**Hand-over after the visit: reception guide robot**

The customer runs visitor centres and wants a wheeled humanoid guide: a skirted figure with a head, two arms and a chest screen. It greets visitors, talks, shows plans, prints tickets and leads the way. The arms and head only gesture and carry no payload.

**Volume and price:** 60 a year, middle price class.

**Where it works**
- Dry indoor floors, level, with door sills up to 8 mm. It leads at 0.7 m/s.
- It must turn on the spot in a 700 mm aisle.
- Height 1.35 to 1.75 m. Mass at most 60 kg, so that two people can lift it into a van.
- Ten hours on a charge at about 60 W average. It returns to charge by itself and is full again within 8 hours.

**What visitors use**
- Touch screen of at least 14 inch, with its picture between 0.9 and 1.4 m above the floor.
- Tickets on 80 mm paper. Reception staff change the roll without tools.

**What visitors do to it**
- Push a hand sideways with 50 N, or hang on a lowered hand with 150 N.
- Lean on the screen with 80 N.
- Slap the emergency stop with 150 N.

**Safety**
- Finger gaps of 25 mm to ISO 13854 wherever a moving arm closes on something.
- It must stop before a staircase and when its base touches someone, even if its computers hang.
- The emergency stop must still work if one of its contacts fails. Staff must then be able to push the robot away.

**Service:** one technician, on site, with hand tools. Opening the robot must not tear out wires.

**Our side:** we are a sheet-metal and machining shop with a paint booth. This volume won't pay for steel moulds, and two fitters will build all of them.

## Design

## What the visitors' hands and the floor demand

The hard cases are a tall, light body that people push, and small wheels that meet sills. I budget 46 kg. A first sum of the pieces comes nearer 52 kg, still under 60.

- Lean on the screen: 80 N at 1.171 m is 94 N m on the floor.
- Sideways push on a palm: 50 N acts 255 mm below the elbow and 440 mm below the shoulder.
- Ten hours at 60 W is 600 Wh. A 25.6 V, 25 Ah pack holds 640 Wh.

## Main choices

| Question | Taken | Alternative | Why it loses |
|---|---|---|---|
| Drive wheels | One sprung axle between three casters | Fixed axle | An 8 mm sill under the front caster lifts the chassis 8 × 248/462 = 4.3 mm at the axle, and the wheels hang |
| Swing arms | Trailing, pivots 150 mm ahead | Pivots behind | Thrust would lift the wheels: at 121 N only 157 N stays on them, which needs a friction of 0.77 |
| Skeleton | Welded steel column, shells hung on it | Load-bearing shells | Every service would open the structure |
| Shoulder axes | Swept back 18° | Straight across | To pass the screen with 25 mm, each shoulder must move out by more than 40 mm |
| Stop button | On a ledge of the upper back, struck from above | Upright face at that height | A level 150 N slap tips the robot |
| Body shells | Printed nylon | Moulded | Moulds don't pay at 60 a year |

## Getting over a sill

Two 140 mm hub-motor wheels run on a 400 mm track. Each arm carries a spring 192 mm behind its pivot, which presses with 62 N. The wheels get 2 × 62 × 192/150 = 159 N, and about 227 N with their own weight. A beam joins both arms, so the body cannot roll on its springs. Travel is 150 × sin 4° = 10 mm each way, between rubber buffers.

A 50 mm caster climbing 8 mm needs 1.08 times its load. At 46 kg the casters carry 451 − 227 = 224 N, half of it at each end, so the thrust is about 121 N, before it shifts load between them. Thrust adds 87/150 of itself to the wheel load, so the tyres need a friction of 121/297 = 0.41. The drive wheels then meet the sill's edge 32.5 mm ahead of their axle and put 227 × 150/117.5 = 290 N on it: 4.7 N m a wheel, and a friction of 32.5/62 = 0.52.

## Column and carried parts

Two 20 × 30 × 2 mm tubes stand 110 mm apart. The lean on the screen puts 80 × 927 = 74 N m on their feet, or about 28 MPa. Both computers screw straight to these tubes. The printer, the upper board and most of the trunk shells hang on sheet brackets.

The lidar sits in a gap between base and skirt, at the height of shins and furniture legs. The posts that carry the body hide in a wedge behind it.

## Joints: need against supply

| Joint | Needs | Drive gives |
|---|---|---|
| Wheel | 121 N / 2 × 0.07 m = 4.2 N m at 46 kg; 4.7 when it climbs the sill itself; 5.3 at the likely 52 kg | 4.5 N m rated, 12 peak |
| Shoulder | Level arm, about 2.4 N m | 5 N m rated |
| Elbow | 0.5 kg × 9.81 × 0.15 m = 0.7 N m | 2 N m rated |
| Head yaw | Inertia and friction only | 1 N m rated |
| Head pitch | 1.5 kg × 9.81 × 0.08 m × sin 15° = 0.3 N m | 1.5 N m rated |

The arm and head masses are estimates.

**Shoulder.** A stepper with a 14:1 gearbox drives a 24:48 spur pair, 28:1 in all. This sets the motor beside a hollow 20 mm shaft, through which the elbow's lead passes. The palm load puts 50 × cos 18° × 440/17 = 1.2 kN on each 6804 bearing, about half its static rating.

**Elbow.** A bus servo carries a fork on its horn and on an idler bearing. With the axis swept 18°, the palm load puts 50 × cos 18° × 255/41.5 = 292 N on each elbow bearing. They bear 530 and 730 N. Hanging on the palm puts 150 × 54.2/41.5 = 196 N on the inner one. A guard slides over a drum behind the elbow with 0.6 mm of play, so no gap closes there.

**Neck.** The same servo turns a hollow spindle through a 1:1 pair, and another nods the head.

## Pieces, materials, processes

| Family | Material | Process, and what it asks |
|---|---|---|
| Chassis plate, deck, most brackets | S235, 2 to 6 mm | Laser and brake: flat outlines, few bends |
| Uprights | S235 tube | Sawn, drilled in a jig, welded to end plates |
| Swing arms, caps, pivot blocks | 6061-T6 | Milled from sawn bar, so their outsides keep the bar's section |
| Servo forks | 7075-T6 | Milled |
| Shoulder shafts; their gears and pinions | 42CrMo4; C45 | Turned; hobbed with broached keyways |
| Skirt, base cover, bumper | ABS | Thermoformed and routed: even walls, draft |
| Head, trunk, arm shells, hands | PA12 | Powder printed, filled, painted; shell walls 3 mm |
| Eyes, ear lenses | Resin | Printed |
| Sensor windows | Acrylic | Cut from 2 mm sheet |

The main bought parts are the hub motors, casters, steppers, servos, bearings, battery, computers, display, printer and sensors.

## Stopping without the computers

Two laser sensors look 35° down from under the hem and see the floor 310 mm ahead of the front caster. The wheel brakes give 2 × 3.5/0.07 = 100 N if the tyres grip. Braking eases the trailing wheels to 227 − 58 = 169 N, so that takes a friction of 0.59. At 60 kg that stops 0.7 m/s in 0.49/(2 × 1.67) = 0.15 m, plus reaction. These sensors and the switching strip under the bumper act through the chassis controller.

The stop button has two channels, one for each of two motor relays in series. A button beside it holds the wheel brakes open for pushing. The controller switches off with 5% of the charge left, to keep this working.

## Cables, assembly and opening it again

Power and the control bus climb one upright, network and sound the other. Arm and head leads twist inside the hollow shafts. Each half of the base cover can be drawn 300 mm off before it is unplugged.

Assembly runs upward: axle and casters, battery and base board, deck, column, then the skirt, which passes only over the bare column. Waist, shoulders, neck and shells follow, then the screen, and the base cover last. In service the cover therefore comes off first, with six screws. A rear hatch opens the skirt, two screws free the whole screen, and the paper door pulls off its magnets.

## Verdict on each target

| Target | Verdict |
|---|---|
| 60 a year without steel moulds, by two fitters | No steel moulds: shells are printed or thermoformed. The fitters' hours per robot must still be worked out |
| Middle price | Not costed; parts and hours must be priced before release |
| Turn in 700 mm | Met by the present stand with the arms down: sweeps about 630 mm. To be gauged again with the wider one |
| 1.35 to 1.75 m tall | Met: 1.55 m |
| 60 kg | 46 kg budgeted, about 52 likely; the larger pack and the ballast may take it right up to 60; to be weighed |
| 0.7 m/s | Met: 575°/s on 140 mm wheels |
| 8 mm sills | To be tested; at the likely 52 kg each wheel needs about 5.3 N m, which draws on the motors' peak torque. Ballasted to 60 kg, the thrust is 1.08 × (589 − 227)/2 = 195 N: 6.8 N m a wheel, and a friction of 195/340 = 0.57 |
| 10 h | Missed once the pack ages: at 60 W, 95% of 640 Wh lasts 10.1 h when new, but 8.1 h with 80% of the capacity left. The pack must grow to 600/(0.95 × 0.8 × 25.6) = 31 Ah, which lasts until then. That adds about 1.6 kg and charges in 6.2 h instead of 5. Posts and deck leave it no room to widen or rise, so it would be 170 × 31/25 = 211 mm long, and between wheel driver and dock contacts the tray has room for about 190: their places must be worked out together with the new stand |
| Full in 8 h, charging by itself | 31 Ah / 5 A = 6.2 h with the robot's own draw near nil. The 8 h leave 5 − 31/8 = 1.1 A, or 29 W, for that draw, so display and interaction computer sleep on the dock; that draw and docking are to be tested |
| Screen | Met: 15.6 inch, picture at 1.08 to 1.27 m |
| 80 mm tickets, roll changed without tools | Met: 84 mm slot; door and printer lid open by hand |
| 50 N and 150 N on a hand | Bearings hold by calculation; to be tested. An outward push bends the elbow: 50 N × sin 18° × 0.255 m = 3.9 N m, above the servo's rated 2. An inward one loads the shoulder: 50 N × sin 18° × 0.44 m = 6.8 N m, above its rated 5 but below its peak of 8. Whether both gearboxes bear this must be settled with their makers |
| 80 N on the screen | Missed at 46 kg if the rear casters point forward: 94 N m against 91. Trailing, they give 107; at the likely 52 kg the worst case is 103. The front caster lifts and the body leans back 2 to 3° on its springs, which lowers these limits. The stand must change, as said below the table; then to be tested |
| 150 N on the stop | Cannot tip the robot: its axis meets the floor 85 mm ahead of the axle, inside the casters. The ledge's strength is to be tested |
| 25 mm finger gaps | Designed in; to be gauged through all ranges |
| Stairs and touch | To be tested, also on dark and glossy floors |
| Stop with one failed contact, then pushed away | Met by the circuit; to be tested |
| One technician | Still plugged in, the cover's halves come 300 mm off, the back shell 200 and the screen 220. The ear leads are only 65 mm long, so reaching their plugs is to be tried. Wheels come out downward: how one person raises the robot must be worked out |

**What I don't accept**
- Before any lean on its springs is counted, a level push at shoulder height tips it from about 75 N straight back, and from about 57 N diagonally forward, where the edge of its stand is only 153 mm from the centre of mass. Casters and drive wheels must stand further out, the cliff sensors must be placed anew, as their beams clear the base's front edge by less than 10 mm, and ballast must be added, within the 60 kg, until it bears the 80 N on the screen and a like push from any side, lean on the springs included; the ballast costs torque and grip at sills. Even at 60 kg that takes an edge 80 × 1210/(60 × 9.81) = 164 mm away, plus the lean, and it must still be drawn whether the aisle's 35 mm a side, less room to steer, are enough.

**Trade-offs I accept**
- The shoulders have no brake. Without power a raised arm sinks slowly.
- The arm and neck joints have only shielded bearings and lapped shells against dirt, so it stays indoors.

The model that follows still has the narrow stand without ballast, and the 25 Ah pack. I won't release it for building until both are changed.

design.py (build123d, millimetres) builds the pieces and their assembly, and ends with product, the parts list, where each made piece names the folder of its shop programs. Its other words: bodies: what moves as one, the first standing still; joins: how the copies of a body hold; joints: a tree, each at 0 in the pose drawn; stops: copies that meet at the end of a range; couples: gears, screws, belts and cables; rolls: how it runs on the floor; springs: their two ends; order: each copy with the way it comes from, and how far; show: about six seconds of the product at work; along: threaded on before the wire is fixed; yearly: how many are made in a year; spec: the ratings, loads, sizes and flows of such a product; drives: what moves each axis; tools: tool points with their payload; harnesses: wires and cables with their ends, holds and runs, cut to length. Part 1 of 6:

FILE: design.py
"""Wheeled humanoid reception robot. It faces -y; its left is +x."""
import math
from bisect import bisect
from functools import cache
from itertools import accumulate
from types import SimpleNamespace

from build123d import *


LEFT, RIGHT, FRONT, BACK = 1, -1, -1, 1
SIDES = (LEFT, RIGHT)
FAR = 700  # longer than any shell
ON_BASE = (Align.CENTER, Align.CENTER, Align.MIN)

# ---- Axes
WHEEL_D, WHEEL_W, TRACK = 140, 50, 400
SHOULDER_X, SHOULDER_Z = 196, 1210
SHOULDER_Y = 15
SPLAY = 18  # the shoulder axes are swept back, so that the arms pass the screen with a finger gap of 25 (ISO 13854)
ELBOW_Z, WRIST_Z, WRIST_X = -185, -395, -27  # arm sizes count from the shoulder, x outward
ELBOW_Y = -14  # ahead of the arm's middle, so that the forearm swings round the band
PITCH_Z = 1360

# ---- Shells
WALL, SEAM, LIP = 3, 0.4, 3  # wall, gap between shells, overlap at a seam
TONGUE, GROOVE = 1.7, 1.3  # depth of the lip's and the rebate's faces under the skin
BOSS_D, BOSS_SEAT = {3: 10, 4: 12}, 4  # by screw; plastic under a head
INSERT_L = {2.5: 5, 3: 6, 4: 8}  # heat-set inserts
BOND = 0.1  # glue line

# Trunk and head rows: z, half width, front, back
HIP_ROWS = [(556, 101, -101, 101, 2), (605, 95, -95, 95, 2), (650, 98, -97, 97, 2), (740, 113, -103, 104, 2.1), (830, 132, -110, 113, 2.2),
            (893, 140, -110, 112, 2.3), (945, 131, -98, 96, 2.3), (984, 115, -93, 89, 2.3)]
TORSO_ROWS = [(950, 112, -89, 85, 2.3), (980, 114, -90, 86, 2.3), (1025, 120, -97, 89, 2.3), (1068, 128, -106, 93, 2.4), (1125, 152, -113, 99, 2.6),
              (1175, 174, -109, 102, 2.7), (1215, 180, -99, 98, 2.7), (1250, 173, -83, 84, 2.7), (1270, 145, -68, 70, 2.6), (1280, 105, -58, 59, 2.3),
              (1284, 60, -53, 53, 2)]
HEAD_ROWS = [(1312, 40, -66, 64, 2.4), (1333, 61, -81, 78, 2.2), (1358, 81, -93, 92, 2.1), (1395, 99, -102, 105, 2.1), (1441, 108, -105, 111, 2.1),
             (1481, 100, -98, 104, 2.1), (1512, 81, -80, 85, 2), (1535, 53, -52, 56, 2), (1546, 28, -27, 30, 2), (1550, 4, -3, 5, 2)]
# Limb rows: z, inner side, outer side, front, back, fullness
UPPER_ARM_ROWS = [(-200, -35, 34, -35, 34, 2.8), (-170, -36, 39, -37, 37, 2.7), (-124, -37, 46, -41, 41, 2.4), (-70, -38, 52, -45, 45, 2.3),
                  (-25, -40, 51, -46, 46, 2.3), (5, -42, 43, -43, 43, 2.3), (24, -42, 26, -34, 34, 2.3), (36, -38, 5, -20, 20, 2.2), (40, -30, -14, -6, 6, 2)]
FOREARM_ROWS = [(WRIST_Z, -51, -2, -28, 22, 2.1), (-358, -48, 10, -33, 27, 2.1), (-321, -46, 20, -37, 31, 2.2), (-284, -44, 26, -39, 34, 2.2),
                (-247, -41, 30, -39, 33, 2.4), (-224, -35, 30, -37, 30, 2.7), (-210, -27, 27, -33, 26, 3)]
PALM_ROWS = [(-478, -52, -34, -37, 31, 3), (-460, -51, -26, -39, 33, 2.8), (-440, -50, -21, -37, 30, 2.5), (-424, -49, -16, -31, 24, 2.3),
             (-412, -49, -7, -26, 20, 2), (-402, -48, -6, -24, 18, 2), (-396, -46, -8, -22, 16, 2)]
# Fingers: knuckle, middle joint, last joint and tip, each with its radius
FINGERS = [[(-43, -28, -478, 7.6), (-52, -30, -500, 7.2), (-58, -31, -516, 6.4), (-63, -31, -529, 5.4)],
           [(-43, -11, -478, 7.8), (-50, -12, -504, 7.4), (-58, -12, -524, 6.6), (-65, -12, -540, 5.4)],
           [(-43, 6, -478, 7.6), (-51, 6, -502, 7.2), (-58, 7, -520, 6.4), (-64, 7, -534, 5.4)],
           [(-43, 22, -478, 7), (-51, 24, -496, 6.4), (-56, 25, -509, 5.8), (-60, 25, -520, 5)],
           [(-35, -20, -420, 12), (-45, -46, -457, 8.5), (-48, -53, -473, 7.5), (-51, -56, -485, 6)]]
FOREARM_SPLIT = -3
FORK_NOTCH = (5, -217)  # opens the forearm's rim where the fork's outer corner leaves less than 1 of wall: width, floor
ARM_FACE, ARM_GAP = -24, 2  # the arm's flat toward the torso, and the gap there
ARM_DISH = (55, 135, 18)  # that flat's radius, and a radius and depth on the cone round it
BAND_EDGE = [(-45, -145), (-35, -158), (-20, -174), (0, -181), (20, -180), (38, -173), (48, -167)]
KNUCKLE_R = 24
BAND_SLEEVE_Z, BAND_SCREW_Z = -150, -160
BAND_CHANNEL = 21  # passes the idler's flange and the horn screws, from below up to the elbow's axis
# Behind each elbow a guard on the forearm slides over the knuckle's drum and into the band; beyond its radius, band and forearm stay 25 apart (ISO 13854)
GUARD_R, GUARD_WALL, GUARD_EYE, GUARD_PLAY, GUARD_END = 36, 2.4, 23.5, 0.6, 20  # its end lies so many degrees above the axis
GUARD_SCREW, DRUM_TOP = (8, -55), -5  # from the middle of the elbow
BAND_RELIEF, FOREARM_RELIEF = (0, 16), (1.5, -45)  # the y behind which each falls away from the other, and the slope

BASE_PLAN = [(0, -283), (45, -284), (85, -286), (104, -286), (123, -281), (194, -240), (265, -142), (292, 0)]  # one quarter, at the rim
BASE_Z0, BUMPER_Z, BASE_Z1, BASE_EDGE_R = 28, 62, 200, 6
BASE_LEAN = [(BASE_Z0, 0), (BUMPER_Z, 2.2), (125, 10), (165, 19), (BASE_Z1, 29)]  # z, and how far the wall has come in
BUMPER_T, BASE_WALL, SKIRT_WALL = 1.9, 2.7, 2.6  # as formed
STRIP_T, STRIP_TAIL_Y, STRIP_HOLE = 1.8, 75, 12  # the switching strip under the bumper, and the hole for its lead
BASE_SPLIT, SHIELD_Y, SHIELD_SCREW = 11, (-174, -104), (30, -143)  # the cover's halves slide off from under the skirt
COVER_SCREW_X, COVER_SCREW_Y, COVER_SCREW_Z, COVER_HOLE = 205, (0, 28), 92, 6.5  # at the back, on the flanks
COVER_LEAN, COVER_PLAY, COVER_TAB, COVER_FEET = 6.8, 0.25, 16, (18, 32)  # brackets
BUMPER_X, BUMPER_PAD_Z, BUMPER_LEAN, BUMPER_PAD, BUMPER_GAP, BUMPER_HOLE = (88, 215), 46, 3.7, (36, 25, 5), 4.2, (10, -25)  # what backs the bumper
WEDGE = [(38, -128), (214, 135), (0, 200)]  # behind the lidar: nose, corner, middle of the back
WEDGE_R, WEDGE_FOOT_R, DRAFT, WEDGE_TOP = 20, 2.5, 3, 234
SONAR_Z, SONAR_PITCH, SONAR_D, SONAR_X = 112, 34, 25, (-194, 0, 194)
SONAR_HOLE = 22
SONARS = [*[(x, FRONT) for x in SONAR_X], (0, BACK)]  # the fourth watches the way to the dock
LIDAR_Y, LIDAR_D, LIDAR_H = -194, 86, 36
SWITCH_X, SWITCH_Z, SWITCH_HOLE = 160, 220, 16  # 16 mm panel switch
HEM_Z = 235
SKIRT_LINE = [(248, HEM_Z), (219, 297), (168, 396), (121, 494), (101, 556), (95, 605), (94, 650)]  # radius, z
KNEE_LINE = [(121, 494), (101, 556), (95, 605), (97, 660)]
NECKLINE, NECKLINE_R = [(0, 506), (78, 620), (125, 642)], 44  # the skirt's upper edge; half of each edge: x, z
COLLAR_HIGH = [(0, 564), (16, 567), (36, 578), (55, 599), (75, 623), (100, 640), (125, 648)]
COLLAR_LIP = [(0, 545), (21, 551), (41, 570), (60, 593), (78, 606), (100, 616), (125, 622)]  # inside the skirt
KNEE_WINDOW_Z, KNEE_WINDOW_D = 553, 26
KNEE_TILT, KNEE_AIR = 15, 0.3  # the window lies square and close on its sensor, which looks for low obstacles and table edges
CHEST_SEAM, CHEST_SEAM_SIZE = [(46, 998), (150, 1056)], (2.5, 1)  # where the chest meets the waist; high, deep
BELT_LOW = [(57, 864), (150, 909)]
BELT_HIGH = [(51, 959), (87, 980), (150, 980)]
SLOT_Z, SLOT_W, SLOT_H = 923, 84, 6  # for 80 mm paper
NECK_LINE = [(49, 1278), (42, 1295), (37, 1312), (33, 1326)]
CROWN_Z, CROWN_TILT = 1519, 16
CAMERA_Z, CAMERA_D = 1515, 17
EYE_LINE = [(38, 1466), (25, 1455), (20, 1428), (25, 1405), (45, 1396), (66, 1403), (73, 1424), (61, 1453)]
PUPIL_LINE = [(44, 1447), (34, 1437), (31, 1418), (36, 1405), (44, 1401), (52, 1405), (57, 1418), (54, 1437)]
NOSE_ROWS = [(1377, 4, -97, -91, 2), (1381, 8, -104, -88, 2), (1388, 9, -107, -88, 2), (1402, 7, -106, -90, 2), (1424, 5, -103, -92, 2)]
MOUTH_W, MOUTH_Z, MOUTH_H = 39, 1365, 11
MOUTH_FLOOR = -80
EAR_X, EAR_Y, EAR_Z, EAR_TILT, EAR_D, EAR_LENS_D, EAR_H = 94, 3, 1438, 2, 106, 82, 14
SCREEN_Z, SCREEN_TILT = 1171, 15
SCREEN_Y = -180
SCREEN_W, SCREEN_H, SCREEN_R, PICTURE_W, PICTURE_H = 357, 218, 12, 346, 195  # 15.6 inch panel
BAR_FOOT, BAR_TOP, BAR_H = 178, 153, 12
BAR_WINDOWS, BAR_WINDOW_H, BAR_WINDOW_Y = [(-37, 40, 4.9), (26, 11, 1.5)], 10, 112  # x, width, corner radius
SCREEN_D, BEZEL_T, DISPLAY = 26, 1.5, (350, 202, 9)
DISPLAY_HOLES, VESA, VESA_Y = (300, 150), 75, 39  # VESA 75
BAR_MODULE, BAR_SCREW_X = (140, 12, 8), 65
BEZEL_HOLES, BEZEL_LIP, BEZEL_PLAY = (240, 209.5), (30, 2), 0.25  # lips at the corners: length, height
BEZEL_LIP_PLAY, SHRINK_SLOT = 0.6, 0.8  # bezel and back shrink unlike: play a side, and how far the screw holes are drawn out along the diagonals
HOOD, HOOD_END = (106, 1116, 1254), -72  # hides the screen bracket: width, bottom, top; y of its end
HEM_SCREW_Z, HEM_SCREWS, HEM_RESTS, HEM_TAB = 256, (-75, -45, -15, 15, 45, 75), (-130, 180, 130), 14  # degrees from the back
HATCH_RADII, HATCH_ANGLE, HATCH_R = (146, 230), 30, 14  # from above; degrees to each side of the back
HATCH_Z = (272, 435)  # its slanted lower and upper edges end here, in a land of 1 or more
DUCT_D, DUCT_WALL, GASKET_D, GRILLE_SLOT, GRILLE_PITCH = 46, 2, (53, 43), 4.5, 7  # from each speaker to its grille
KNEE_FACE, KNEE_SENSOR_D, CAMERA_FACE, WINDOW_T, CROWN_HOLE, CROWN_Y, DISPLAY_PORT_Y = -106.5, 18, -85, 2, 120, -17, -32
BROW, BROW_FOOT = [(CAMERA_FACE, 1534, 60), (-45, 1537, 90)], 1456  # triangles round the camera: y, apex, half width at the foot
EAR_HOLE, EAR_LAMP, VENT_Z, VENT = 74, (68, 56), range(1050, 1100, 10), (70, 4)

# Shell screws: x, z
KNEE_BOSS, HIP_BOSS, BELT_BOSS = (82, 685), (115, 853), (112, 932)
BELT_MAGNET, DOOR_MAGNET, BELT_PEG, PEG_D, FINGER_NOTCH = (102, 916), (12, 3), (111, 901), 5, (12, 24, 912)  # the paper door
TORSO_BOSSES, YOKE_BOSS = [(94, 1020), (116, 1112)], (110, 1256)
HEAD_BOSSES, HATCH_BOSSES = [(53, 1378), (42, 1482)], [(95, 286), (50, 362)]
UPPER_BOSSES, FOREARM_BOSSES, HAND_SCREWS = [(-15.5, -45), (-15.5, -110)], [(-6, -255), (-18, -335)], [(-25, -366), (-27, -382)]

# ---- Standard parts
PITCH = {3: 0.5, 4: 0.7, 5: 0.8, 6: 1, 8: 1.25}
CORE = {3: 2.5, 4: 3.3, 5: 4.2, 6: 5, 8: 6.8}
CLEAR = {2.5: 2.9, 3: 3.4, 4: 4.5, 5: 5.5, 6: 6.6, 8: 9}
SHELL_CLEAR = {3: CLEAR[3], 4: 4.8}  # ISO 273 coarse in the large printed shells
HEADS = {"ISO4762": {2.5: (4.5, 2.5, 2), 3: (5.5, 3, 2.5), 4: (7, 4, 3), 5: (8.5, 5, 4), 8: (13, 8, 6)},
         "ISO7380": {3: (5.7, 1.65, 2), 4: (7.6, 2.2, 2.5), 5: (9.5, 2.75, 3)}}  # across, high, key
BEND_R = {2: 2, 3: 4}  # by sheet thickness
CLINCH = {3: (4.2, 6.3, 1.5), 4: (5.4, 7.9, 2), 5: (6.4, 8.7, 2)}  # self-clinching nuts: hole, across, high
RIVET_NUT_D, RIVET_NUT_HEAD, RIVET_NUT_L = 6, 7, 8  # M4 blind rivet nut with a small countersunk head, as set
DOWEL_GRIP = 0.03  # a dowel's hole is reamed so much under its size
DOWEL_D, DOWEL_L, DOWEL_IN, SLIP = 3, 10, 7, 0.02  # locating dowels, how deep they are pressed, and the play of dowels and pilots
DOWEL_SLOT = 1  # the second dowel of a pair enters a slot, drawn out so far along the line of both
KEY_DEPTHS = {3: (1.8, 1.4), 5: (3, 2.3)}  # DIN 6885 parallel keys, by width: in the shaft, in the hub
STANDOFF_D, PCB_T, BREAK, LEAD_IN = 4.2, 1.6, 0.5, 0.3
THREAD_L, SHORT_THREAD = 10, 7  # depths of blind threads
TIE_SLOT, TIE_PITCH = (7, 3), 8
DECK_TIE_Y, BEAM_TIE, NECK_TIE, YOKE_TIE_Z = -118, (58, 44), (38, 44), 21
CHARGE_TIE = (128, 175)
BUSHING_D, BUSHING_BORE = 32, 28

# ---- Chassis
CHASSIS_Z, CHASSIS_T, CHASSIS_D = 67, 5, 520
CHASSIS_EDGE = [(112, -275), (188, -233), (226, -190), (255, -138), (255, -98), (205, 60), (186, 234), (138, 262)]  # nose and tail
FLOOR_Z, AXLE_Z = CHASSIS_Z + CHASSIS_T, WHEEL_D / 2
CASTERS = [(0, -232), (112, 230), (-112, 230)]  # all on the chassis plate, as far out as they can swivel
CASTER_D, CASTER_W, CASTER_TRAIL, CASTER_HOLES, CASTER_T = 50, 17, 18, 38, 2.5
AXLE_D, AXLE_FLAT, AXLE_END = 16, 7, 136
# The arms trail, so that driving against a sill presses the wheels down and eases the casters
SWING_X, SWING_W, SWING_H, SWING_ENDS, SWING_RANGE = 153, 30, 20, (-165, 56), (-4, 4)
SWING_WINDOW, AXLE_BEAM_T = (44, 156, 157, -17), 8  # in the chassis plate: width, length, x, y
SPRING_Y, SPRING_D, SPRING_WIRE, SPRING_COILS, SPRING_FREE = 42, 25, 2.5, 10, 111  # 3.5 N/mm and 62 N each
SPRING_FLANGE, SPRING_SPIGOT = (26, 2), (19.4, 17, 9.6)  # a spring's seat: across, high; across at root and tip, whole height
DROOP_BUFFER, DROOP_Y, BUMP_BUFFER, BUMP_AT = (16, 2), -115, (20, 5), (76, -2)
PIVOT_Y, PIVOT_D, BUSH_D, BUSH_L, BUSH_GRIP, PIVOT_PLAY = -150, 8, 10, 10, 0.04, 0.04
PIVOT_Z, SWING_TOP = AXLE_Z + AXLE_FLAT + SWING_H / 2, AXLE_Z + AXLE_FLAT + SWING_H
CAP_L, CAP_H, CAP_GAP, CAP_HOLES = 45, 25, 1, (16, 30)
AXLE_BEAM_TOP = AXLE_Z + AXLE_FLAT - CAP_GAP - CAP_H
CLEVIS_W, CLEVIS_H, CLEVIS_L, CLEVIS_GAP, CLEVIS_FLOOR, CLEVIS_HOLES = 50, 25, 36, 30.6, 3, (40.5, 24)
PIVOT_HEAD, PIVOT_GRIP, PIVOT_L, E_CLIP = (12, 3), CLEVIS_W + 0.2, 54, (6, 0.75)  # groove for DIN 6799 size 6
BATTERY, BATTERY_Y, STRAP_Y, STRAP_W, STRAP_HOLE = (200, 170, 105), 118, 112, 30, 114
TRAY_LIP, PAD, PAD_FITTED = 11, (160, 25, 5), 3.5  # the battery comes out backward over the lip
DRIVER, DRIVER_Y, DRIVER_HOLES = (130, 72, 30), -18, (120, 50)
BASE_BOARD, BASE_BOARD_Y, BOARD_EDGE, BOARD_POST, BASE_POST = (240, 150), -171, 5, 8, 25
BASE_BOARD_PROPS = [(0, -70), (0, 70), (-115, 25), (115, 25)]  # standoffs between the corners, against the push of the plugs
DROPS, DROP_HOLES, DROP_EYE = [(146, -243, 29), (237, -124, 62), (157, 236, -30)], 32, 14  # x, y, turn: for turning and docking
# Two cliff sensors look out from under the hem and see the floor 310 ahead of the front caster; a stop from 0.7 m/s takes under 200
CLIFF_AT, CLIFF_TURN, CLIFF_TILT, CLIFF_SEAT_AT, CLIFF_FOOT, CLIFF_NOTCH = (48, -184), 25, 35, 21, (12, 14), (30, 26)
DOCK_Y, DOCK, DOCK_RAMP, DOCK_SCREW = 236, (124, 36, 47), 12, 55  # the pads lie 10 below the rim, under which the dock's springs pass
CONTACT_X, CONTACT_W, CONTACT_T, CONTACT_TOP, CONTACT_HOLE, CONTACT_TAG, LUG_HEIGHT = 26, 40, 2, -6, (12, -16), (14, 19), 12.5  # from the block's top
PORT_X, PORT_Z = (50, 0), 145
POSTS, POST_D, POST_AF, POST_THREAD, POST_RELIEF = [(50, -74), (114, 64)], 18, 17, 16, (6.2, 3)
DECK_T, DECK_TOP = 3, BASE_Z1 - BASE_WALL
DECK_POST_L = DECK_TOP - DECK_T - FLOOR_Z
DECK_EDGE = [(42, -238), (72, -85), (120, 18), (170, 26), (170, 60), (137, 90), (122, 222), (0, 238)]  # its ears bear on the springs
SPRING_Z = SWING_TOP + SPRING_FLANGE[1]
SPRING_L = DECK_TOP - DECK_T - SPRING_FLANGE[1] - SPRING_Z
LIDAR_PCD, LOOM_HOLE = 66, (24, -36)
GAP_POST_L, SKIRT_PLATE_T, SKIRT_PLATE_D = 39, 2, 460
SKIRT_PLATE_Z = DECK_TOP + GAP_POST_L

# ---- Column and what it carries
FOOT_Z, FOOT_T, FOOT_EDGE = SKIRT_PLATE_Z + SKIRT_PLATE_T, 6, [(62, -88), (88, 0), (142, 78)]
TUBE, TUBE_X, TUBE_Y = (20, 30, 2), 55, 17
TUBE_FRONT, TUBE_BACK, RIB_T = TUBE_Y - TUBE[1] / 2, TUBE_Y + TUBE[1] / 2, 2
BEAM_Z, BEAM_T, COLUMN_CAP, COLUMN_HOLES = 1144, 4, (142, 44), (60, 26)
UPRIGHT_L = BEAM_Z - FOOT_Z - 2 * FOOT_T
BEAM_EDGE = [(45, -150), (45, -58), (60, -48), (112, -48), (151, -36), (133, 30), (70, 52)]  # its tongue carries the screen
BEAM_HOLE_Y, SCREEN_FOOT = -24, (32, -134)
WAIST_SCREW_Z, TRAY_SCREW_Z = (834, 858), (1000, 1130)
SHELF_Z, PRINTER, PRINTER_Y, PRINTER_HOLES = 874, (104, 72, 72), -42, (92, 36)
ROLL_D, ROLL_W, ROLL_AT = 60, 80, (PRINTER_Y, SHELF_Z + 35)
COMPUTER, COMPUTER_HOLES, NAV_Z, HOST_Z = (124, 90, 28), 60, 380, 1025
BODY_BOARD, BODY_BOARD_Z, BODY_BOARD_PROPS = (168, 116), 1065, [(0, -53), (0, 53)]
PANEL_Y, PANEL_TOP, PANEL_W, PANEL_FOOT = 132, 370, 212, (66, 153)  # speaker panel
SPEAKER_X, SPEAKER_Z, SPEAKER_HOLES, FAN_HOLES = 64, 320, 42, 50
STOP_Y, STOP_Z, STOP_TILT, STOP_HOLE, STOP_D, RELEASE_X = 126, 1195, 10, 22.3, 40, 40  # IEC 60947 22 mm hole
LEDGE, LEDGE_W, LEDGE_R = [(-55, 0), (28, 0), (28, -38), (-10, -62), (-55, -62)], 120, 8  # y, z from the button's seat
LEDGE_FLANGE = (7, 2.5)  # wide, thick

# ---- Shoulder and neck: sizes along a shaft count from the housing's outer face
MODULE, BACKLASH, FACE_W, GEAR_HUB = 1, 0.08, 8, 9
BEARING_W, COLLAR_H, PIN_D, PIN_Z, PIN_L, RETAINER_T = 7, 7, 5, 3.5, 14, 6
SPACER_PLAY, SPACER_STEP = 0.2, 4  # under the bearing's outside diameter
GEAR_PLAY = 0.04  # beyond its bearing seats a shaft is so much smaller (f7), and bearings and gear slide on
CLIP_T, CLIP_GROOVE, FLAT = 1.2, 1.3, 1  # DIN 471
LIFT = SimpleNamespace(d=20, bore=11, seat=32, span=24, collar=23.5, hub=34, top=32, end=-52.5, groove=19, gear=-29, gear_hub=32, teeth=48,
                       pcd=23, screw=4, thread=10, pin=19.5, key=(5, 16), range=(-20, 100))  # 6804 bearings
YAW = SimpleNamespace(d=25, bore=15, seat=37, span=40, collar=28.5, hub=36, top=16, end=-81, groove=23.9, gear=-60, gear_hub=37, teeth=42,
                      pcd=24, screw=3, thread=8, pin=21.5, key=None, range=(-45, 45))  # 6805 bearings
HOUSING_X, HOUSING_W, HOUSING_T, HOUSING_TOP, HOUSING_FOOT = -52, 64, 27, 26, 25
HOUSING_LOW = BEAM_Z + BEAM_T - SHOULDER_Z
LUG_Z, LUG_W, LUG_TOP, LUG_HOLES, RETAINER_HOLES = -50, 12, -22, (24, 53, -41), 39
HUB_DOWELS, FOOT_DOWEL = [(11, 0), (-12.5, 0)], 12  # uneven, so that link and yoke fit one way only
LINK_DOWELS, YOKE_DOWELS = [(y, x) for x, y in HUB_DOWELS], [(y, -x) for x, y in HUB_DOWELS]
LUG_DOWELS = [(LUG_HOLES[2], side * LUG_HOLES[1] / 2) for side in SIDES]
PINION_TEETH, PINION_HUB, MOTOR_PLATE_T = 24, 18, 3
MOTOR_AT = -MODULE * (LIFT.teeth + PINION_TEETH) / 2
MOTOR, MOTOR_L, MOTOR_PILOT, MOTOR_HOLES, MOTOR_SHAFT = 42, 72, 22, 31, 8  # NEMA 17
PINION_KEY, PINION_KEY_Z, GEAR_KEY_Z = (3, 14), 14.5, -36.5  # width and length, as the gearbox comes; the keys' middles along motor shaft and shoulder shaft
ENCODER_HOLES, MAGNET_D = [(21, -10), (21, 10)], 28
NECK_Z, NECK_D, NECK_PCD, NECK_PILOT, NECK_PLATE_T = 1290, 56, 46.5, 36, 3
NECK_PLATE_Z = SHOULDER_Z + HOUSING_TOP
NECK_H = NECK_Z - NECK_PLATE_Z - NECK_PLATE_T
NECK_TOP_SCREWS, NECK_FOOT_SCREWS, NECK_TAB_Y = (72, 180, 288), (30, 150, 270), -44

# ---- Servo joints: z runs along the axis from the servo's back
SERVO_X, SERVO_W, SERVO_H, SERVO_HOLES = (-10, 35), 24, 34, (14, 16, 23)
HORN_D, HORN_T, HORN_PCD, HORN_PILOT = 20, 4.5, 14, (8, 2)
HORN_SEAT, HORN_BEARING_Z, CHEEK_D, CHEEK_T = 27, SERVO_H + 0.2, 32, 4  # a 6704 round the horn keeps side loads off the servo's shaft
NECK_PINION_HUB = -YAW.gear - NECK_H - HORN_T
LINK_X, LINK_T, UPPER_LINK_T, UPPER_LINK_W, FOREARM_LINK_W = HOUSING_X + LIFT.top, 3, 8, 26, 40
LINK_BUSH, LINK_BUSH_FLANGE, LINK_BUSH_PLAY = (10, 12, 7), (17, 1), 0.2  # bore, outside, length; the link screws' heads trap the flange
SEAT_EDGE, SEAT_R = ELBOW_Y + SERVO_W / 2 + 0.5, 5.5  # the servo's seat in the upper link
SEAT_LOW, SEAT_TOP = ELBOW_Z + SERVO_X[0] - 3, ELBOW_Z + SERVO_X[1] + 3
THIN_W, N7 = 4, 0.01  # width of the 6700 series, and what their seats are under size
IDLER_BORE, IDLER_D, IDLER_FLANGE = 12, 18, (19.5, 0.8)  # F6701
IDLER_GAP, IDLER_SPIGOT, IDLER_END = 0.5, 8, -0.2
FORK_T, FORK_WEB, FORK_L, FORK_W, FORK_EYE, FORK_BLEND, FORK_HOLES = 3, 6, 40, 14, 24, 9, 20
FORK_Z = (-LINK_T - IDLER_GAP, SERVO_H + HORN_T)  # inside faces
FORK_MID = sum(FORK_Z) / 2
ELBOW_X = LINK_X + LINK_T + FORK_MID
IDLER_Z = FORK_Z[0] - FORK_T - IDLER_FLANGE[1]
ELBOW_RANGE, NOD_RANGE, NOD_PINS = (0, 80), (-15, 15), (26, 37)  # stop pins: radius, degrees from upright
NOD_PIN_D, NOD_PIN_L = 4, 10
ELBOW_PIN, HEEL = (ELBOW_Y + 9.6, ELBOW_Z - 18.5), (-10, 4, ELBOW_Z - 23.5)  # the straight arm's stop; front, back and end of the link's heel
HEAD_PLATE_Y, HEAD_POST, FACE_BOARD, FACE_BOARD_Z, CAMERA_HOLES = -25, 25, (150, 76), 1432, 26


# ==== Helpers

def frame(origin, z=(0, 0, 1), x=None):
    """A place whose z and x axes point as given."""
    return Location(Plane(origin, x_dir=x, z_dir=z))


def polar(radius, angle):
    return radius * math.cos(math.radians(angle)), radius * math.sin(math.radians(angle))


def ring(diameter, count, start=0):
    return [polar(diameter / 2, start + 360 * k / count) for k in range(count)]


def corners(width, height, x=0, y=0):
    return [(x + i * width / 2, y + j * height / 2) for i in (-1, 1) for j in (-1, 1)]


def paired(points):
    """Each point, and its twin across x = 0."""
    return [(side * p[0], *p[1:]) for p in points for side in (SIDES if p[0] else (LEFT,))]


def across(half):
    """A whole line from its half at positive x."""
    return [(-x, z) for x, z in half[::-1] if x] + half


def block(x0, x1, y0, y1, z0, z1):
    return Solid.make_box(abs(x1 - x0), abs(y1 - y0), abs(z1 - z0), Plane((min(x0, x1), min(y0, y1), min(z0, z1))))


def rod(diameter, start, end):
    way = Vector(end) - Vector(start)
    return Solid.make_cylinder(diameter / 2, way.length, Plane(start, z_dir=way))


def rods(diameter, points, z0, z1):
    return [rod(diameter, (x, y, z0), (x, y, z1)) for x, y in points]


def rods_y(diameter, points, y0, y1):
    return [rod(diameter, (x, y0, z), (x, y1, z)) for x, z in points]


def cut(*tools):
    add(list(tools), mode=Mode.SUBTRACT)


def turned(profile):
    """A solid of revolution about z from corners (radius, z)."""
    return Solid.revolve(Face(Wire.make_polygon([(r, 0, z) for r, z in profile])), 360, Axis.Z)


def holes(diameter, points):
    """Round holes in the sketch that is being drawn."""
    with Locations(*points):
        Circle(diameter / 2, mode=Mode.SUBTRACT)


def windows(width, height, points, radius=4):
    with Locations(*points):
        RectangleRounded(width, height, radius, mode=Mode.SUBTRACT)


def tie_slots(points, turn=0):
    """Two slots at each point, with a bridge for a cable tie between them."""
    dx, dy = polar(TIE_PITCH / 2, turn)
    with Locations(*[(x + k * dx, y + k * dy) for x, y in points for k in (-1, 1)]):
        SlotOverall(*TIE_SLOT, rotation=90 + turn, mode=Mode.SUBTRACT)


def tapped(size, depth, places):
    """Blind tapped holes, drilled three pitches deeper."""
    cut(*[rod(d, (0, 0, 0), (0, 0, -deep)).moved(place) for place in places for d, deep in ((size, depth), (CORE[size], depth + 3 * PITCH[size]))])


def dowel_holes(places):
    r, depth = (DOWEL_D - DOWEL_GRIP) / 2, DOWEL_IN + 1
    cut(*[turned([(0, 0), (r, 0), (r, -depth), (0, -depth - 0.3 * DOWEL_D)]).moved(place) for place in places])


def dowel_slot(pair, width=DOWEL_D + SLIP):
    first, second = (Vector(p) for p in pair)
    with BuildSketch(mode=Mode.PRIVATE) as slot, Locations(frame(second, x=second - first)):
        SlotCenterToCenter(DOWEL_SLOT, width)
    return slot.sketch.face()


def dowel_seats(pair):
    """In the sketch that is being drawn: a hole that locates the piece on one dowel, and a slot by which the other keeps it from turning."""
    holes(DOWEL_D + SLIP, pair[:1])
    cut(dowel_slot(pair))


def rounded(points, radius):
    """A polygon with rounded corners, facing +z."""
    face = Face(Wire.make_polygon(points))
    face = face.fillet_2d(radius, face.vertices())
    return face if face.normal_at().Z > 0 else -face


def mirrored(half):
    """A closed outline from its half at positive x."""
    return half + [(-x, y) for x, y in half[::-1] if x]


def bent(line, thickness, plane, start, end):
    """Bent sheet that lies to the left of a line in a plane, from start to end along the plane's normal."""
    points = [Vector(p) for p in line]
    ways = [(b - a).normalized() for a, b in zip(points, points[1:])]
    lefts = [Vector(-w.Y, w.X) for w in ways]
    others = [p + (a + b) * (thickness / (1 + a.dot(b))) for p, a, b in zip(points, lefts[:1] + lefts, lefts + lefts[-1:])]
    face = Face(Wire.make_polygon(points + others[::-1]))
    for p, q, a, b in zip(points[1:], others[1:], ways, ways[1:]):
        inner, outer = (q, p) if a.cross(b).Z > 0 else (p, q)
        for corner, radius in ((inner, BEND_R[thickness]), (outer, BEND_R[thickness] + thickness)):
            face = face.fillet_2d(radius, [face.vertices().sort_by_distance(corner)[0]])
    return Solid.extrude(plane.offset(start) * face, plane.z_dir * (end - start))


def gear_outline(teeth):
    """Involute teeth of 20 degrees, one of them on +x."""
    pitch = MODULE * teeth / 2
    base, tip, root = pitch * math.cos(math.radians(20)), pitch + MODULE, pitch - 1.25 * MODULE

    def involute(r):
        angle = math.acos(min(base / r, 1))
        return math.tan(angle) - angle

    def half(r):
        return math.degrees((math.pi * MODULE / 2 - BACKLASH) / (2 * pitch) + involute(pitch) - involute(r))

    low = max(base, pitch - 0.85 * MODULE)
    foot, edges = half(low) + math.degrees(0.25 * MODULE / root), []
    for at, after in ((360 * k / teeth, 360 * (k + 1) / teeth) for k in range(teeth)):
        for way in (-1, 1):
            edges.append(Edge.make_line(polar(root, at + way * foot), polar(low, at + way * half(low))))
            edges.append(Edge.make_three_point_arc(*[polar(r, at + way * half(r)) for r in (low, pitch, tip)]))
        edges.append(Edge.make_line(polar(tip, at - half(tip)), polar(tip, at + half(tip))))
        edges.append(Edge.make_line(polar(root, at + foot), polar(root, after - foot)))
    face = Face(Wire(edges))
    return face if face.normal_at().Z > 0 else -face


def filleted(points, radius):
    """An open line whose corners are rounded."""
    wire = Wire.make_polygon(points, close=False)
    return wire.fillet_2d(radius, [v for v in wire.vertices() if points[0].X < v.X < points[-1].X]) if radius else wire


def under(line, lift=0, smooth=False, radius=0):
    """All that lies below a line of (x, z), from front to back."""
    points = [Vector(x, -FAR / 2, z + lift) for x, z in line]
    top = [Edge.make_spline(points)] if smooth else filleted(points, radius).edges()
    down = Vector(0, 0, -FAR)
    rest = Wire.make_polygon([points[-1], points[-1] + (FAR / 2, 0, 0), points[-1] + (FAR / 2, 0, 0) + down,
                              points[0] - (FAR / 2, 0, 0) + down, points[0] - (FAR / 2, 0, 0), points[0]], close=False)
    return Solid.extrude(Face(Wire([*top, *rest.edges()])), (0, FAR, 0))


def flowing(rows, count=400):
    """Fine rows on natural cubic splines through the given ones."""
    steps = [math.hypot(b[0] - a[0], max(abs(v - u) for u, v in zip(a[1:5], b[1:5]))) for a, b in zip(rows, rows[1:])]
    run, columns = [0, *accumulate(steps)], []
    for values in zip(*rows):
        bend = [0] * len(rows)
        for _ in range(30):
            for k, (a, b) in enumerate(zip(steps, steps[1:]), 1):
                turn = (values[k + 1] - values[k]) / b - (values[k] - values[k - 1]) / a
                bend[k] = (6 * turn - a * bend[k - 1] - b * bend[k + 1]) / (2 * (a + b))
        column = []
        for s in (run[-1] * i / count for i in range(count + 1)):
            k = min(bisect(run, s), len(steps)) - 1
            t = (s - run[k]) / steps[k]
            sag = (((1 - t) ** 3 - (1 - t)) * bend[k] + (t ** 3 - t) * bend[k + 1]) * steps[k] ** 2 / 6
            column.append((1 - t) * values[k] + t * values[k + 1] + sag)
        columns.append(column)
    return list(zip(*columns))


def oval(z, x0, x1, y0, y1, fullness, count=20):
    """A closed section at z; fullness 2 is an ellipse."""
    points = []
    for c, s in ring(2, count, 90):
        r = (abs(c) ** fullness + abs(s) ** fullness) ** (-1 / fullness)
        points.append(Vector((x0 + x1 + (x1 - x0) * r * c) / 2, (y0 + y1 + (y1 - y0) * r * s) / 2, z))
    return Wire([Edge.make_spline(points, periodic=True, parameters=list(range(count + 1)))])


def skin(rows, depth=0, shut=False, sections=16):
    """A smooth body through rows, or the body that lies depth under its surface. That one runs out at the bottom, and at the top unless this is shut."""
    fine = flowing([r if len(r) == 6 else (r[0], -r[1], *r[1:]) for r in rows])
    heights = [r[0] for r in fine]

    def row(z):
        k = min(max(bisect(heights, z), 1), len(fine) - 1)
        t = (z - heights[k - 1]) / (heights[k] - heights[k - 1])
        return [a + (b - a) * t for a, b in zip(fine[k - 1], fine[k])]

    wires = []
    for k in range(sections + 1):
        z = heights[k * (len(fine) - 1) // sections]
        z += -depth if shut else abs(depth) * (2 * k / sections - 1)
        near = [(row(z + up), out) for out, up in (polar(depth, a) for a in range(-90, 91, 3))]
        least, most = (min, max) if depth >= 0 else (max, min)
        edges = [most(r[i] + out for r, out in near) if i % 2 else least(r[i] - out for r, out in near) for i in (1, 2, 3, 4)]
        wires.append(oval(z, *edges, row(z)[5]))
    return Solid.make_loft(wires)


def spun(line, depth=0, past=0):
    """A round body under a smooth line of (radius, z), or the body that lies depth inside it; past lengthens both ends."""
    curve = Edge.make_spline([Vector(r, 0, z) for r, z in line])
    points = [curve @ (k / 12) + (curve % (k / 12)).cross(Vector(0, 1, 0)) * depth for k in range(13)]
    if past:
        points = [points[0] - (curve % 0) * past, *points, points[-1] + (curve % 1) * past]
    rest = Wire.make_polygon([points[-1], (0, 0, points[-1].Z), (0, 0, points[0].Z), points[0]], close=False)
    return Solid.revolve(Face(Wire([Edge.make_spline(points), *rest.edges()])), 360, Axis.Z)


@cache
def half_shell(body, half, split=0):
    """The front half of a hollow body with its lip, or the back half with its rebate. body(depth) gives the solid."""
    def slab(y0, y1):
        return block(-FAR, FAR, split + y0, split + y1, -FAR, 3 * FAR)

    with BuildPart() as shell:
        if half == FRONT:
            add(body(0) & slab(-FAR, 0))
            add(body(TONGUE) & slab(0, LIP))
        else:
            add(body(0) & slab(SEAM, FAR))
            cut(body(GROOVE) & slab(0, LIP + SEAM))
        cut(body(WALL))
    return shell.part


def add_bosses(body, half, points, y0, y1, size):
    """Bosses that clamp a plate lying from y0 to y1: inserts in the front half, screws sunk in the back half."""
    face = y0 if half == FRONT else y1
    add(body(GROOVE / 2) & Compound(rods_y(BOSS_D[size], points, face, half * FAR)))
    if half == FRONT:
        cut(*rods_y(size + 1, points, face, face - INSERT_L[size] - 2))
    else:
        cut(*rods_y(SHELL_CLEAR[size], points, face, face + BOSS_SEAT), *rods_y(2 * size + 0.5, points, face + BOSS_SEAT, FAR))


def handed(side):
    """Turns the left piece that is being built into the right one."""
    if side == RIGHT:
        mirror(about=Plane.YZ, mode=Mode.REPLACE)


def arm_frame(side):
    """Where the pieces of an arm lie: on the shoulder axis, in the middle of the arm."""
    return Pos(side * SHOULDER_X, SHOULDER_Y, SHOULDER_Z) * Rot(0, 0, side * SPLAY)


def in_arm(side, x, y, z, axis=(0, 0, 1), toward=None):
    """A place in either arm, from its sizes in the left one."""
    return arm_frame(side) * frame((side * x, y, z), (side * axis[0], *axis[1:]), toward)


def shoulder_frame(side):
    """The outer face of a shoulder housing: z outward, x up."""
    return in_arm(side, HOUSING_X, 0, 0, (1, 0, 0), (0, 0, 1))


def elbow_frame(side):
    """The back of an elbow servo: z along its axis, x along its case."""
    return in_arm(side, LINK_X + LINK_T, ELBOW_Y, ELBOW_Z, (1, 0, 0), (0, 0, 1))


def housing_feet(half=HOUSING_FOOT):
    """Where the shoulder housings are screwed, or dowelled, to beam and neck plate, seen from above."""
    return [tuple((shoulder_frame(side) * Pos(0, y, -HOUSING_T / 2)).position)[:2] for side in SIDES for y in (-half, half)]


def beam_dowels():
    """A pair for each shoulder housing."""
    feet = housing_feet(FOOT_DOWEL)
    return [feet[:2], feet[2:]]


def housing_dowels():
    """Two for the motor plate, two for the beam."""
    return [frame((x, y, LUG_Z), (0, 0, -1)) for x, y in LUG_DOWELS] + [frame((HOUSING_LOW, side * FOOT_DOWEL, -HOUSING_T / 2), (-1, 0, 0)) for side in SIDES]


def drop_places():
    return [Pos(side * x, y) * Rot(0, 0, side * turn) for x, y, turn in DROPS for side in SIDES]


def cliff_feet():
    """On the skirt plate, at the heel of each cliff sensor's bracket; the sensor looks along -y."""
    return [Pos(side * CLIFF_AT[0], CLIFF_AT[1]) * Rot(0, 0, side * CLIFF_TURN) for side in SIDES]


def key_seat(shaft, width, z):
    """The floor of a key's seat on the +x side of a shaft: z points outward, x along the shaft."""
    return frame((shaft / 2 - KEY_DEPTHS[width][0], 0, z), (1, 0, 0), (0, 0, 1))


def key_body(width, length):
    with BuildSketch(mode=Mode.PRIVATE) as outline:
        SlotOverall(length, width)
    return Solid.extrude(outline.sketch.face(), (0, 0, width))


def set_screw_seat(shaft, key):
    """How far from the axis a set screw bears: on the key, or else on a flat."""
    return shaft / 2 + (key[0] - KEY_DEPTHS[key[0]][0] if key else -FLAT)


def round_elbow(radius, x0, x1):
    return rod(2 * radius, (x0, ELBOW_Y, ELBOW_Z), (x1, ELBOW_Y, ELBOW_Z))


def over_slope(relief, z, lift=0):
    """All that lies above a plane across the arm, which passes through height z at the relief's y."""
    return block(-100, 100, -300, 300, lift, 300).moved(Pos(0, relief[0], z) * Rot(relief[1], 0, 0))


def ear_frame(side):
    out, down = polar(1, EAR_TILT)
    return frame((side * EAR_X, EAR_Y, EAR_Z), (side * out, 0, -down), (0, 1, 0))


SCREEN = Pos(0, SCREEN_Y, SCREEN_Z) * Rot(90 - SCREEN_TILT, 0, 0)  # middle of the bezel's face, z toward the visitor
NECK = Pos(0, 0, NECK_Z) * Rot(0, 0, -90)  # top of the neck housing, x forward
YAW_SERVO = frame((MODULE * YAW.teeth, 0, NECK_Z - NECK_H + SERVO_H), (0, 0, -1), (1, 0, 0))
PITCH_SERVO = frame((-FORK_MID, 0, PITCH_Z), (1, 0, 0), (0, 1, 0))
CROWN = Pos(0, 0, CROWN_Z) * Rot(CROWN_TILT, 0, 0)
COVER_SCREW = Pos(0, 0, COVER_SCREW_Z - FLOOR_Z) * Rot(COVER_LEAN - 90, 0, 0)  # from its bracket's foot
BUMPER_SEAT = Pos(0, 0, BUMPER_PAD_Z - CHASSIS_Z) * Rot(BUMPER_LEAN - 90, 0, 0) * Pos(0, 0, -BASE_WALL - BUMPER_GAP)  # likewise
KNEE_WINDOW = Pos(0, KNEE_FACE, KNEE_WINDOW_Z) * Rot(90 + KNEE_TILT, 0, 0)  # its inner face
CLIFF_SEAT = Rot(90 + CLIFF_TILT, 0, 0) * Pos(0, CLIFF_SEAT_AT, 0)  # from its bracket's heel, z along the beam
STOP_AT = Pos(0, STOP_Y, STOP_Z) * Rot(-STOP_TILT, 0, 0)


# ==== Skins: each gives the outer body, or the body that lies a depth under it

@cache
def hip_skin(depth):
    return skin(HIP_ROWS, depth)


def arm_dish(shift, end):
    """What lies between the face on which arm and torso pass each other, shifted along the shoulder axis, and an end on that axis."""
    (flat, rim, depth), face = ARM_DISH, ARM_FACE + shift
    return turned([(0, face), (flat, face), (rim, face - depth), (rim, end), (0, end)])


@cache
def torso_skin(depth):
    sockets = [arm_dish(-ARM_GAP - depth, 100).moved(in_arm(side, 0, 0, 0, (1, 0, 0), (0, 0, 1))) for side in SIDES]
    return skin(TORSO_ROWS, depth, shut=True, sections=20).cut(*sockets)


@cache
def skull(depth):
    return skin(HEAD_ROWS, depth, shut=True)


@cache
def head_skin(depth):
    flats = [block(-100, 100, -100, 100, -depth, 50).moved(ear_frame(side)) for side in SIDES]
    return skull(depth).cut(*flats, block(-200, 200, -200, 200, -depth, 100).moved(CROWN))


@cache
def upper_arm_skin(depth):
    return skin(UPPER_ARM_ROWS, depth, shut=True) - arm_dish(depth, -80).moved(frame((0, 0, 0), (1, 0, 0), (0, 0, 1)))


@cache
def forearm_skin(depth):
    return skin(FOREARM_ROWS, depth, shut=True) - over_slope(FOREARM_RELIEF, FOREARM_ROWS[-1][0], -depth)


def ledge_skin(depth):
    profile = Wire.make_polygon(LEDGE)
    profile = profile.offset_2d(-depth, Kind.INTERSECTION) if depth else profile
    ledge = Solid.extrude(Plane.YZ.offset(depth - LEDGE_W / 2) * Face(profile), (LEDGE_W - 2 * depth, 0, 0))
    return ledge.fillet(LEDGE_R - depth, ledge.edges()).moved(STOP_AT)


def base_outline(z, inset):
    half = BASE_PLAN + [(x, -y) for x, y in BASE_PLAN[-2::-1]]
    points = [Vector(x, y, z) for x, y in half[::-1] + [(-x, y) for x, y in half[1:-1]]]
    run = [0, *accumulate((b - a).length for a, b in zip(points, points[1:] + points[:1]))]
    rim = Edge.make_spline(points, periodic=True, parameters=run)
    points = [p + rim.tangent_at(p).cross(Vector(0, 0, 1)) * inset for p in points]
    return Wire([Edge.make_spline(points, periodic=True, parameters=run)])


@cache
def base_drum(depth):
    return Solid.make_loft([base_outline(z - depth * (z == BASE_Z1), inset + depth * (0.75 if z == BASE_Z1 else 1)) for z, inset in BASE_LEAN])


def wedge_outline(z, inset):
    nose, corner, back = WEDGE
    with BuildSketch(Plane.XY.offset(z)) as outline:
        with BuildLine():
            Polyline(corner, nose, (-nose[0], nose[1]), (-corner[0], corner[1]))
            ThreePointArc((-corner[0], corner[1]), back, corner)
        make_face()
        fillet(outline.vertices(), WEDGE_R)
        offset(amount=-inset)
    return outline.sketch.face().outer_wire()


@cache
def base_skin(depth, top=WEDGE_TOP):
    lean = math.tan(math.radians(DRAFT))
    drum = base_drum(depth)
    drum = drum.fillet(BASE_EDGE_R - depth, drum.faces().sort_by(Axis.Z)[-1].edges())
    both = drum + Solid.make_loft([wedge_outline(z, depth + (z - BASE_Z1) * lean) for z in (BASE_Z1 - 10, top)], ruled=True)
    deck = next(face for face in both.faces() if face.inner_wires())
    return both.solid().fillet(WEDGE_FOOT_R + depth, deck.inner_wires()[0].edges())


def on_skin(body, start, way):
    """The place where a line from outside meets a body: z points out of it, x lies level."""
    point, normal = min((hit for face in body.faces() for hit in face.find_intersection_points(Axis(start, way))),
                        key=lambda hit: (hit[0] - Vector(start)).length)
    normal = -normal if normal.dot(Vector(way)) > 0 else normal
    return frame(point, normal, Vector(0, 0, 1).cross(normal))


@cache
def on_base(x, half, z=SONAR_Z):
    return on_skin(base_drum(0), (x, half * FAR, z), (0, -half, 0))


@cache
def on_flank(side, y, z):
    return on_skin(base_drum(0), (side * FAR, y, z), (-side, 0, 0))


def strip_tail(half, z=BUMPER_PAD_Z):
    """Where a switching strip's lead enters: the front one's on the left, the back one's on the right."""
    return on_flank(-half, half * STRIP_TAIL_Y, z)


def sonar_eyes(half):
    return [on_base(x, half) * Pos(side * SONAR_PITCH / 2, 0, 0) for x, where in SONARS if where == half for side in SIDES]


def switch_place():
    nose, corner = Vector(WEDGE[0]), Vector(WEDGE[1])
    along = (corner - nose).normalized()
    foot = nose + along * ((SWITCH_X - nose.X) / along.X) + Vector(0, 0, BASE_Z1)
    return frame(foot, (along.Y, -along.X, 0), along) * Rot(-DRAFT, 0, 0) * Pos(0, SWITCH_Z - BASE_Z1, 0)


def rear_ports():
    """Charging socket and dock receiver."""
    return [on_base(x, BACK, PORT_Z) for x in PORT_X]

@cache
def cover_feet():
    """On the chassis, under the head of each cover screw; y points outward."""
    flanks = [on_flank(side, y, COVER_SCREW_Z) for y in COVER_SCREW_Y for side in SIDES]
    heads = [Plane(place) for place in flanks + [on_base(side * COVER_SCREW_X, BACK, COVER_SCREW_Z) for side in SIDES]]
    return [frame((head.origin.X, head.origin.Y, FLOOR_Z), x=-head.x_dir) for head in heads]


def bumper_feet():
    """Under the chassis, over the cover's outside at each pad; y points outward."""
    walls = [Plane(on_base(side * x, FRONT, BUMPER_PAD_Z)) for x in BUMPER_X for side in SIDES]
    return [frame((wall.origin.X, wall.origin.Y, CHASSIS_Z), x=-wall.x_dir) for wall in walls]


def base_half(half):
    return block(-FAR, FAR, BASE_SPLIT + SEAM * (half == BACK), half * FAR, 0, FAR)


@cache
def hem_place():
    """Where a skirt screw sits, turned to the middle of the back."""
    return on_skin(spun(SKIRT_LINE), (0, FAR, HEM_SCREW_Z), (0, -1, 0))


def hem_screws():
    return [Rot(0, 0, angle) * hem_place() for angle in HEM_SCREWS]


def hatch_plan(grow=0):
    """The hatch, seen from above."""
    with BuildSketch() as plan:
        Circle(HATCH_RADII[1])
        Circle(HATCH_RADII[0], mode=Mode.SUBTRACT)
        Polygon((0, 0), polar(FAR, 90 - HATCH_ANGLE), polar(FAR, 90 + HATCH_ANGLE), align=None, mode=Mode.INTERSECT)
        fillet(plan.vertices(), HATCH_R)
    outline = plan.sketch.face().outer_wire()
    return outline.offset_2d(grow) if grow else outline


def hatch_prism(grow=0):
    return Solid.extrude(Face(hatch_plan(grow)), (0, 0, FAR))


def hood_prism(grow, y0, y1):
    width, z0, z1 = HOOD
    outline = rounded(mirrored([(width / 2 + grow, z0 - grow), (width / 2 + grow, z1 + grow)]), 8 + grow)
    return Solid.extrude(Plane.XZ.offset(-y0) * outline, (0, y1 - y0, 0))


def face_prism(line, side, grow=0):
    """A closed line of (x, z) on the face, drawn through it."""
    middle = Vector(side * sum(x for x, _ in line) / len(line), -40, sum(z for _, z in line) / len(line))
    points = [Vector(side * x, -40, z) for x, z in line]
    points = [p + (p - middle).normalized() * grow for p in points]
    return Solid.extrude(Face(Wire([Edge.make_spline(points, periodic=True)])), (0, -90, 0))


def screen_outline(inset=0):
    with BuildSketch() as outline:
        Rectangle(SCREEN_W, SCREEN_H)
        top = SCREEN_H / 2
        Polygon((BAR_FOOT / 2, top), (BAR_TOP / 2, top + BAR_H), (-BAR_TOP / 2, top + BAR_H), (-BAR_FOOT / 2, top), align=None)
        fillet([v for v in outline.vertices() if v.Y > 0], SCREEN_R)
        fillet([v for v in outline.vertices() if v.Y < 0], SCREEN_R / 2)
        if inset:
            offset(amount=-inset)
    return outline.sketch.face()


@cache
def hand_skin():
    with BuildPart() as hand:
        add(skin(PALM_ROWS, sections=10))
        for finger in FINGERS:
            for (*a, r0), (*b, r1) in zip(finger, finger[1:]):
                way = Vector(b) - Vector(a)
                along, tip = Plane(a, z_dir=way), (*b, r1) == finger[-1]
                bone = Solid.make_cone(r0, r1, way.length - 1.2 + r1 * tip, along.offset(0.6))
                bone = bone.fillet(r1 - 1 if tip else 1.5, bone.edges().filter_by(GeomType.CIRCLE).sort_by_distance(b)[:1])
                add([Solid.make_sphere(r0 - 2.2, along), bone.fillet(1.5, bone.edges().filter_by(GeomType.CIRCLE).sort_by_distance(a)[:1])])
    return hand.part.rotate(Axis((WRIST_X, FOREARM_SPLIT, 0), (0, 0, 1)), -SPLAY)


def board_holes(size, props=()):
    width, height = (s - 2 * BOARD_EDGE for s in size)
    return [*corners(width, height), *props]


# ==== Chassis

def make_chassis_plate():
    with BuildPart() as plate:
        with BuildSketch():
            Circle(CHASSIS_D / 2)
            add(rounded(mirrored(CHASSIS_EDGE), 12))
            feet = [Pos(0, 0, -FLOOR_Z) * foot for foot in cover_feet()]
            with Locations(*feet), Locations((0, -COVER_FEET[1] - 8)):
                RectangleRounded(2 * COVER_TAB, 60, 4)
            holes(4, [foot * Pos(0, -y) for foot in feet for y in COVER_FEET])
            windows(WHEEL_W + 6, WHEEL_D + 8, paired([(TRACK / 2, 0)]), 8)
            windows(90, CAP_L + 9, paired([(AXLE_END, 0)]), 8)
            holes(CLEAR[8], paired(POSTS))
            windows(*SWING_WINDOW[:2], paired([SWING_WINDOW[2:]]), 8)
            holes(4, [Pos(0, 0, -CHASSIS_Z) * foot * Pos(x, y) for foot in bumper_feet() for x, y in paired([BUMPER_HOLE])])
            holes(5, [p for x, y in CASTERS for p in corners(CASTER_HOLES, CASTER_HOLES, x, y)])
            holes(5, paired(corners(*CLEVIS_HOLES, SWING_X, PIVOT_Y) + [(STRAP_HOLE, STRAP_Y)]))
            holes(4, corners(*DRIVER_HOLES, 0, DRIVER_Y))
            holes(STANDOFF_D, [(x, BASE_BOARD_Y + y) for x, y in board_holes(BASE_BOARD, BASE_BOARD_PROPS)])
            holes(DROP_EYE, drop_places())
            holes(3, [place * Pos(side * DROP_HOLES / 2, 0) for place in drop_places() for side in SIDES])
            windows(CONTACT_W, 16, paired([(CONTACT_X, DOCK_Y - DOCK[1] / 2)]))
            holes(CLEAR[4], paired([(DOCK_SCREW, DOCK_Y)]))
            holes(7, paired([(CHARGE_TIE[0] + side * 6.5, CHARGE_TIE[1]) for side in SIDES]))  # for cable ties
        extrude(amount=CHASSIS_T)
    return plate.part


def make_swing_arm():
    """Origin over the axle, on the face that bears on its flat."""
    with BuildPart() as arm:
        with BuildSketch():
            with Locations((0, sum(SWING_ENDS) / 2)):
                Rectangle(SWING_W, SWING_ENDS[1] - SWING_ENDS[0])
            holes(CLEAR[5], corners(*CAP_HOLES))
        extrude(amount=SWING_H)
        tapped(4, THREAD_L, [Pos(0, SPRING_Y, SWING_H)])
        with Locations(*[frame((side * SWING_W / 2, PIVOT_Y, SWING_H / 2), (side, 0, 0)) for side in SIDES]):
            CounterSinkHole(BUSH_D / 2, BUSH_D / 2 + BREAK, counter_sink_angle=90)
    return arm.part


def make_axle_beam():
    """Joins both axle caps under the chassis, so that the body cannot roll on its springs."""
    with BuildPart() as beam:
        with BuildSketch():
            RectangleRounded(2 * SWING_X + SWING_W + 6, CAP_L + 6, 5)
            holes(CLEAR[5], paired(corners(*CAP_HOLES, SWING_X)))
        extrude(amount=AXLE_BEAM_T)
    return beam.part


def make_wheel_spring():
    return make_tube(SPRING_D, SPRING_D - 2 * SPRING_WIRE, SPRING_L)


def make_spring_seat():
    (flange, thick), (root, tip, height), bore = SPRING_FLANGE, SPRING_SPIGOT, CLEAR[4] / 2
    with BuildPart() as seat:
        add(turned([(bore, 0), (flange / 2, 0), (flange / 2, thick), (root / 2, thick), (tip / 2, height), (bore, height)]))
    return seat.part
